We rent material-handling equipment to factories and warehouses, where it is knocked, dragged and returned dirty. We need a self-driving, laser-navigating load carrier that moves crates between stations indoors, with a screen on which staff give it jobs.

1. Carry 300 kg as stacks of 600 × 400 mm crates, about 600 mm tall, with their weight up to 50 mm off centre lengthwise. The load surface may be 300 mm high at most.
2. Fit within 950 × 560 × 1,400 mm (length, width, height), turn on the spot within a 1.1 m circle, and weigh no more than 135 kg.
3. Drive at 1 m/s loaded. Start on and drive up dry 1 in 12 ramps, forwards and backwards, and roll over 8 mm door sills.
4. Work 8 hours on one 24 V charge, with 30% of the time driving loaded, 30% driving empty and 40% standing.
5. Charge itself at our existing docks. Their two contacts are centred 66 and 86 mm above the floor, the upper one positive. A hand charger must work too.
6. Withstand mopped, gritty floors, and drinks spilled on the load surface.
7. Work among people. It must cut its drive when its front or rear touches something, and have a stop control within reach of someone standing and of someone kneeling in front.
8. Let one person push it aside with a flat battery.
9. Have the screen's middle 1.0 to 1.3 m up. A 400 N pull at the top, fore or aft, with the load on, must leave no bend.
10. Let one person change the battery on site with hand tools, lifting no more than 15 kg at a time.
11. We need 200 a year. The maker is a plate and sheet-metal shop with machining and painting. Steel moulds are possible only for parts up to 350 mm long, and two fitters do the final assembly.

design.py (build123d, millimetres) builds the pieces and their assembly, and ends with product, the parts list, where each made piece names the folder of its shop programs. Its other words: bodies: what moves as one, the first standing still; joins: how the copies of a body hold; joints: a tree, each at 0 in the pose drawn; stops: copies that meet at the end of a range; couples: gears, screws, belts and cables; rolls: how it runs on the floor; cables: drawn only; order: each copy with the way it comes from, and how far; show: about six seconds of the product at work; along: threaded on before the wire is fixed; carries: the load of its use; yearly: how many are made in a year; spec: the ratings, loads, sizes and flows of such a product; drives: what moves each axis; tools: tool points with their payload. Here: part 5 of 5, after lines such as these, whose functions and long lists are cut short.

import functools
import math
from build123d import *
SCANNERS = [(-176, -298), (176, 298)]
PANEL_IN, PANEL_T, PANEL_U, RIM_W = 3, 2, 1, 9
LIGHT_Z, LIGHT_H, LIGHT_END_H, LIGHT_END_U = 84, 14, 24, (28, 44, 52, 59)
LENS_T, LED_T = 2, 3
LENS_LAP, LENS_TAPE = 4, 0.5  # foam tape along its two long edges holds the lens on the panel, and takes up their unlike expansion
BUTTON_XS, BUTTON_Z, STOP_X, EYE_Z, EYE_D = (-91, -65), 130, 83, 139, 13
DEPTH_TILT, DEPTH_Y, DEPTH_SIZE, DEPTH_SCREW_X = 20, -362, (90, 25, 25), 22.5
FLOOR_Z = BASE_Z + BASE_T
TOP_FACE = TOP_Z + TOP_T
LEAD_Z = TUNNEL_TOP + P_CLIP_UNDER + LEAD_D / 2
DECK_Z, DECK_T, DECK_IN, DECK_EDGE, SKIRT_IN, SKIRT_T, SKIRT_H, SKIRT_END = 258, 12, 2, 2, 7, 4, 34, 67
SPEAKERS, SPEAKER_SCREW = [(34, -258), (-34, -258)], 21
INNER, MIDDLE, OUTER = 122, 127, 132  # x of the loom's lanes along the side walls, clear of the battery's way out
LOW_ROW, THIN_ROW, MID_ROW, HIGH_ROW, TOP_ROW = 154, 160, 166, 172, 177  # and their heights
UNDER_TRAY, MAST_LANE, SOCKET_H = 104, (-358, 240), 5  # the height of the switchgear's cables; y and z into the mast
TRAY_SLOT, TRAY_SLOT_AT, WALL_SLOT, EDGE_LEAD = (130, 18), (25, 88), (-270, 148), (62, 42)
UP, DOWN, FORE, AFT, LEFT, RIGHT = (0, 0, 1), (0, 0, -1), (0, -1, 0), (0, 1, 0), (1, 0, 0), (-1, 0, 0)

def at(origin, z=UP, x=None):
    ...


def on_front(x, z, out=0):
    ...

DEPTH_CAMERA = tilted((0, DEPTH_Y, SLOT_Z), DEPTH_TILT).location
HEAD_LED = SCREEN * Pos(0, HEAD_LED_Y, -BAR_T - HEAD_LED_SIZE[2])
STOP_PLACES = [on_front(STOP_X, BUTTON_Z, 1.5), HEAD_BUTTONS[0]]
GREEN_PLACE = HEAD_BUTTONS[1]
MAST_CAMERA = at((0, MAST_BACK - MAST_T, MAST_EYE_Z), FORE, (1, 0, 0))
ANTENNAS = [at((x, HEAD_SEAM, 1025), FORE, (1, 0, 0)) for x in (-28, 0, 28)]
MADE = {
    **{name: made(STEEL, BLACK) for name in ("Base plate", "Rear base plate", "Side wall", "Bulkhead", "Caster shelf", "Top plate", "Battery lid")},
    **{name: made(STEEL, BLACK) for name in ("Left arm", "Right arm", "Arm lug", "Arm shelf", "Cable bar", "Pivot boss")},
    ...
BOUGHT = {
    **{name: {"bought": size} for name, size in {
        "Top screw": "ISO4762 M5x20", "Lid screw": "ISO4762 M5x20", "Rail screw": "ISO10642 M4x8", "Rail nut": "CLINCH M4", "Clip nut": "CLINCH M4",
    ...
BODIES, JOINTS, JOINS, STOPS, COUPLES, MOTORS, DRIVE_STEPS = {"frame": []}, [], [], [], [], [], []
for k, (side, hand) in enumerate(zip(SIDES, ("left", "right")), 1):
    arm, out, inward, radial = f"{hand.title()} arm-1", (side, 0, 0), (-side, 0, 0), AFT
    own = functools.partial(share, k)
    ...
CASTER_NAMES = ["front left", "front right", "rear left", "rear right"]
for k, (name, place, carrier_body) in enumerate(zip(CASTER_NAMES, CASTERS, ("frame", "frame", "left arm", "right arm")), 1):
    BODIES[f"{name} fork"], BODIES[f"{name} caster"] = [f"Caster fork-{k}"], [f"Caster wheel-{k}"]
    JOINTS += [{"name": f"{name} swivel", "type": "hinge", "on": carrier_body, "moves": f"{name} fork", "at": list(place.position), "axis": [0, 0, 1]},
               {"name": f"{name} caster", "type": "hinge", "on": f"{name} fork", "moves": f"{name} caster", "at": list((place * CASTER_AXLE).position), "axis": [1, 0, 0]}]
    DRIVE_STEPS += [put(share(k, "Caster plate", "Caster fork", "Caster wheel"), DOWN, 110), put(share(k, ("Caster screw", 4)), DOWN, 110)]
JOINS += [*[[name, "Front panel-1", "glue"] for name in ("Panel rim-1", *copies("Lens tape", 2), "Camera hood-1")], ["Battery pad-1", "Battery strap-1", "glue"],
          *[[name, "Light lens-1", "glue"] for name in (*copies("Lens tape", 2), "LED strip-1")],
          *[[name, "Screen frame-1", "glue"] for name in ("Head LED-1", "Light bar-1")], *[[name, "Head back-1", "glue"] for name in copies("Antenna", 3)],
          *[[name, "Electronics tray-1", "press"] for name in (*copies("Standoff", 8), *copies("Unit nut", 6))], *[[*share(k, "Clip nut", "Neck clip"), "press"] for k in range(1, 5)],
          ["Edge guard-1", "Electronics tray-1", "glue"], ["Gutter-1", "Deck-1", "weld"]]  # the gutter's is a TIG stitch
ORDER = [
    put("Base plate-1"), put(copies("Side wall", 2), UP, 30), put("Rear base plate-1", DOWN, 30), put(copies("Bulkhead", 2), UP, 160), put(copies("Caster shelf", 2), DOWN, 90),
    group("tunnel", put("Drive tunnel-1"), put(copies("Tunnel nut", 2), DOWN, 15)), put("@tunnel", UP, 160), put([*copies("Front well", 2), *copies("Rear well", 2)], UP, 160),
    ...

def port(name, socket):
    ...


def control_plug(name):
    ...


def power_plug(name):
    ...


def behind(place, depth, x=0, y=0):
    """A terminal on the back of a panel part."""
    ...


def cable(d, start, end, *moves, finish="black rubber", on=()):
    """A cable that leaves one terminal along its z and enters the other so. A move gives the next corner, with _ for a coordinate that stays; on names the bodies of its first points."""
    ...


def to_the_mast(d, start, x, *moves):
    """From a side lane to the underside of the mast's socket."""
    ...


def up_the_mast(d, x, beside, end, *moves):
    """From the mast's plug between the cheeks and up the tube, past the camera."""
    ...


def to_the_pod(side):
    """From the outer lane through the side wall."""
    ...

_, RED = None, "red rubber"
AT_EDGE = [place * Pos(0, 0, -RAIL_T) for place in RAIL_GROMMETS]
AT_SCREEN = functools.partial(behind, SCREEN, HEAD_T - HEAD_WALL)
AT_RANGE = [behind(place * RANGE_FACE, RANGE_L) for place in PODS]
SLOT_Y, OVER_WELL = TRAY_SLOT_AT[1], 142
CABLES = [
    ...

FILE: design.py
    to_the_mast(3, port("Standby pack", "buttons"), 5, (_, _, OVER_WELL), (100, _, _), (INNER, 262, THIN_ROW)),
    cable(4, power_plug("computer"), port("Computer", "supply"), (_, 95, _), (_, 81, _)),
    cable(3, power_plug("safety"), port("Safety relay", "supply"), (_, 98, _), (_, 80, _)),
    cable(3, power_plug("driver"), port("Servo driver", "logic"), (_, SLOT_Y + 4, _), (_, _, UNDER_TRAY)),
    cable(3, power_plug("control"), control_plug("supply"), (_, 92, _), (1, _, HIGH_ROW), (_, 170, _), (_, _, _)),
    cable(3, port("Safety relay", "enable"), port("Servo driver", "enable"), (_, SLOT_Y - 4, _), (_, _, UNDER_TRAY)),
    cable(2.5, port("Safety relay", "mirror"), port("Contactor", "mirror"), (INNER, _, _), (_, 222, _), (100, _, OVER_WELL), (_, _, _)),
    cable(3, port("Safety relay", "coil"), port("Contactor", "coil"), (MIDDLE, _, _), (_, 242, _), (100, _, OVER_WELL), (_, _, _)),
    cable(3, port("Safety relay", "rear_edge"), AT_EDGE[1], (MIDDLE, _, _), (_, 275, _), (EDGE_LEAD[0], 322, 148), (_, _, _)),
    cable(3, port("Safety relay", "front_edge"), AT_EDGE[0], (OUTER, _, _), (_, -290, _), (EDGE_LEAD[0], -305, 115), (_, _, _)),
    cable(2.5, port("Safety relay", "reset"), behind(on_front(BUTTON_XS[1], BUTTON_Z), 26), (MIDDLE, _, _), (_, -262, _), (_, -322, _)),
    cable(4, port("Safety relay", "front_stop"), behind(STOP_PLACES[0], 34), (MIDDLE, _, _), (_, -290, _), (_, -322, _)),
    to_the_mast(4, port("Safety relay", "head_stop"), 10, (INNER, _, _)), up_the_mast(4, 7.5, 20, behind(STOP_PLACES[1], 34), (_, _, 970), (_, _, 1040)),
    to_the_mast(3, port("Safety relay", "green"), 0, (INNER, _, _)), up_the_mast(3, 2.5, 13, behind(GREEN_PLACE, 34), (_, _, 940), (-22, -346, 975), (_, _, 1040)),
    cable(3, control_plug("safety"), port("Safety relay", "status"), (_, _, TOP_ROW), (43, _, _), (_, 78, _)),
    cable(3, control_plug("driver"), port("Servo driver", "bus"), (_, _, HIGH_ROW), (-33, SLOT_Y, _), (_, _, UNDER_TRAY)),
    cable(3, port("Servo driver", "battery"), port("Battery", "bus"), (_, 115, _), (_, _, LEAD_Z)),
    cable(3, control_plug("computer"), port("Computer", "control"), (_, _, HIGH_ROW), (_, 120, _)),
    cable(2.5, control_plug("power button"), behind(on_front(BUTTON_XS[0], BUTTON_Z), 26), (_, _, HIGH_ROW), (-OUTER, 57, _), (_, -305, _), (_, -332, _)),
    cable(2.5, control_plug("light strip"), behind(on_front(-56, LIGHT_Z + LIGHT_H / 2), PANEL_T + LENS_TAPE + LENS_T + LED_T), (_, _, HIGH_ROW), (-MIDDLE, 51, _), (_, -295, _), (-56, -340, 160), (_, _, _)),
    to_the_mast(2.5, control_plug("head light"), -15, (_, _, HIGH_ROW), (-INNER, 47, _)),
    up_the_mast(2.5, -12.5, -22, behind(HEAD_LED, 0), (_, _, 990), (-9, _, 1015), (_, _, 1045), (0, _, 1066), (_, _, 1082)),
    cable(2.5, control_plug("right range"), AT_RANGE[1], (_, _, HIGH_ROW), (-OUTER, 75, THIN_ROW), *to_the_pod(-1)),
    cable(2.5, control_plug("left range"), AT_RANGE[0], (_, _, TOP_ROW), (OUTER, _, _), (_, 75, THIN_ROW), *to_the_pod(1)),
    to_the_mast(4, power_plug("screen"), 15, (_, 90, _), (INNER, 65, HIGH_ROW)), up_the_mast(4, 12.5, 26, AT_SCREEN(14, -36), (_, _, 910), (_, -375, 948)),
    to_the_mast(4.5, port("Computer", "screen"), -10, (-INNER, _, _)), up_the_mast(4.5, -7.5, -14, AT_SCREEN(-14, -36), (_, _, 910), (_, -375, 948)),
    to_the_mast(4, port("Computer", "mast_camera"), -5, (-INNER, _, _)), up_the_mast(4, -2.5, -2.5, MAST_CAMERA * at((0, -13, 14), FORE), (_, _, 660)),
    cable(5, port("Computer", "front_scanner"), at((*SCANNERS[0], TOP_FACE), DOWN), (-OUTER, _, _), (_, WALL_SLOT[0] + 8, _), (_, _, _)),
    cable(5, port("Computer", "rear_scanner"), at((*SCANNERS[1], TOP_FACE), DOWN), (_, 76, _), (25, 88, 171), (100, 170, _), (_, SCANNERS[1][1], _), (_, _, 165)),
    cable(3.5, port("Computer", "front_camera"), behind(on_front(0, EYE_Z), 22), (-MIDDLE, _, _), (_, -262, _), (_, -325, _)),
    cable(4, port("Computer", "depth_camera"), DEPTH_CAMERA * at((-38, DEPTH_SIZE[1] / 2, -14), AFT), (-OUTER, _, _), (_, -275, _), (-38, -290, 135), (_, -328, 115)),
    cable(3, port("Computer", "speakers"), Pos(*SPEAKERS[1], FLOOR_Z + 22) * Pos(-6, 0), (-MIDDLE, _, _), (_, -212, _), (_, -232, 134), (_, _, _)),
    cable(2, Pos(*SPEAKERS[1], FLOOR_Z + 22) * Pos(6, 0), Pos(*SPEAKERS[0], FLOOR_Z + 22), (_, _, 70), (_, _, _)),
    *[cable(1.2, AT_SCREEN(place.position.X / 2, 40), place * Pos(0, 0, 1), (_, -378, 1035), (_, -345, _)) for place in ANTENNAS],
]

product = {
    "name": "XBOT laser SLAM carrier, 300 kg",
    "yearly": 200,
    "pieces": {**{name: {"folder": name.lower().replace(" ", "_"), **piece} for name, piece in MADE.items()}, **BOUGHT},
    "bodies": BODIES,
    "joins": JOINS,
    "joints": JOINTS,
    "stops": STOPS,
    "couples": COUPLES,
    "drives": MOTORS,
    "tools": [{"on": "Deck-1", "at": [0, 0, DECK_Z + DECK_T], "payload_kg": 300}],  # centred within 80 of the axle; the drive wheels then carry a third to a half of the whole weight
    "rolls": {"along": [0, -1, 0], "wheels": [["left wheel", "Tyre-1"], ["right wheel", "Tyre-2"], *[[f"{name} caster", f"Caster wheel-{k}"] for k, name in enumerate(CASTER_NAMES, 1)]]},
    "cables": CABLES,
    "order": ORDER,
    "show": [{"light": True, "seconds": 0.4}, {"move": {"roll": 1100}, "seconds": 2.4},
             {"move": {f"{name} swivel": 180 for name in CASTER_NAMES}, "seconds": 0.8}, {"move": {"roll": 0}, "seconds": 2.4}],
    "carries": [{"on": ["Deck-1"], "newtons": 2943}],
    "spec": {"size": [852, 506, 1130], "grams": 120000, "volts": 24, "run_hours": 8},
}
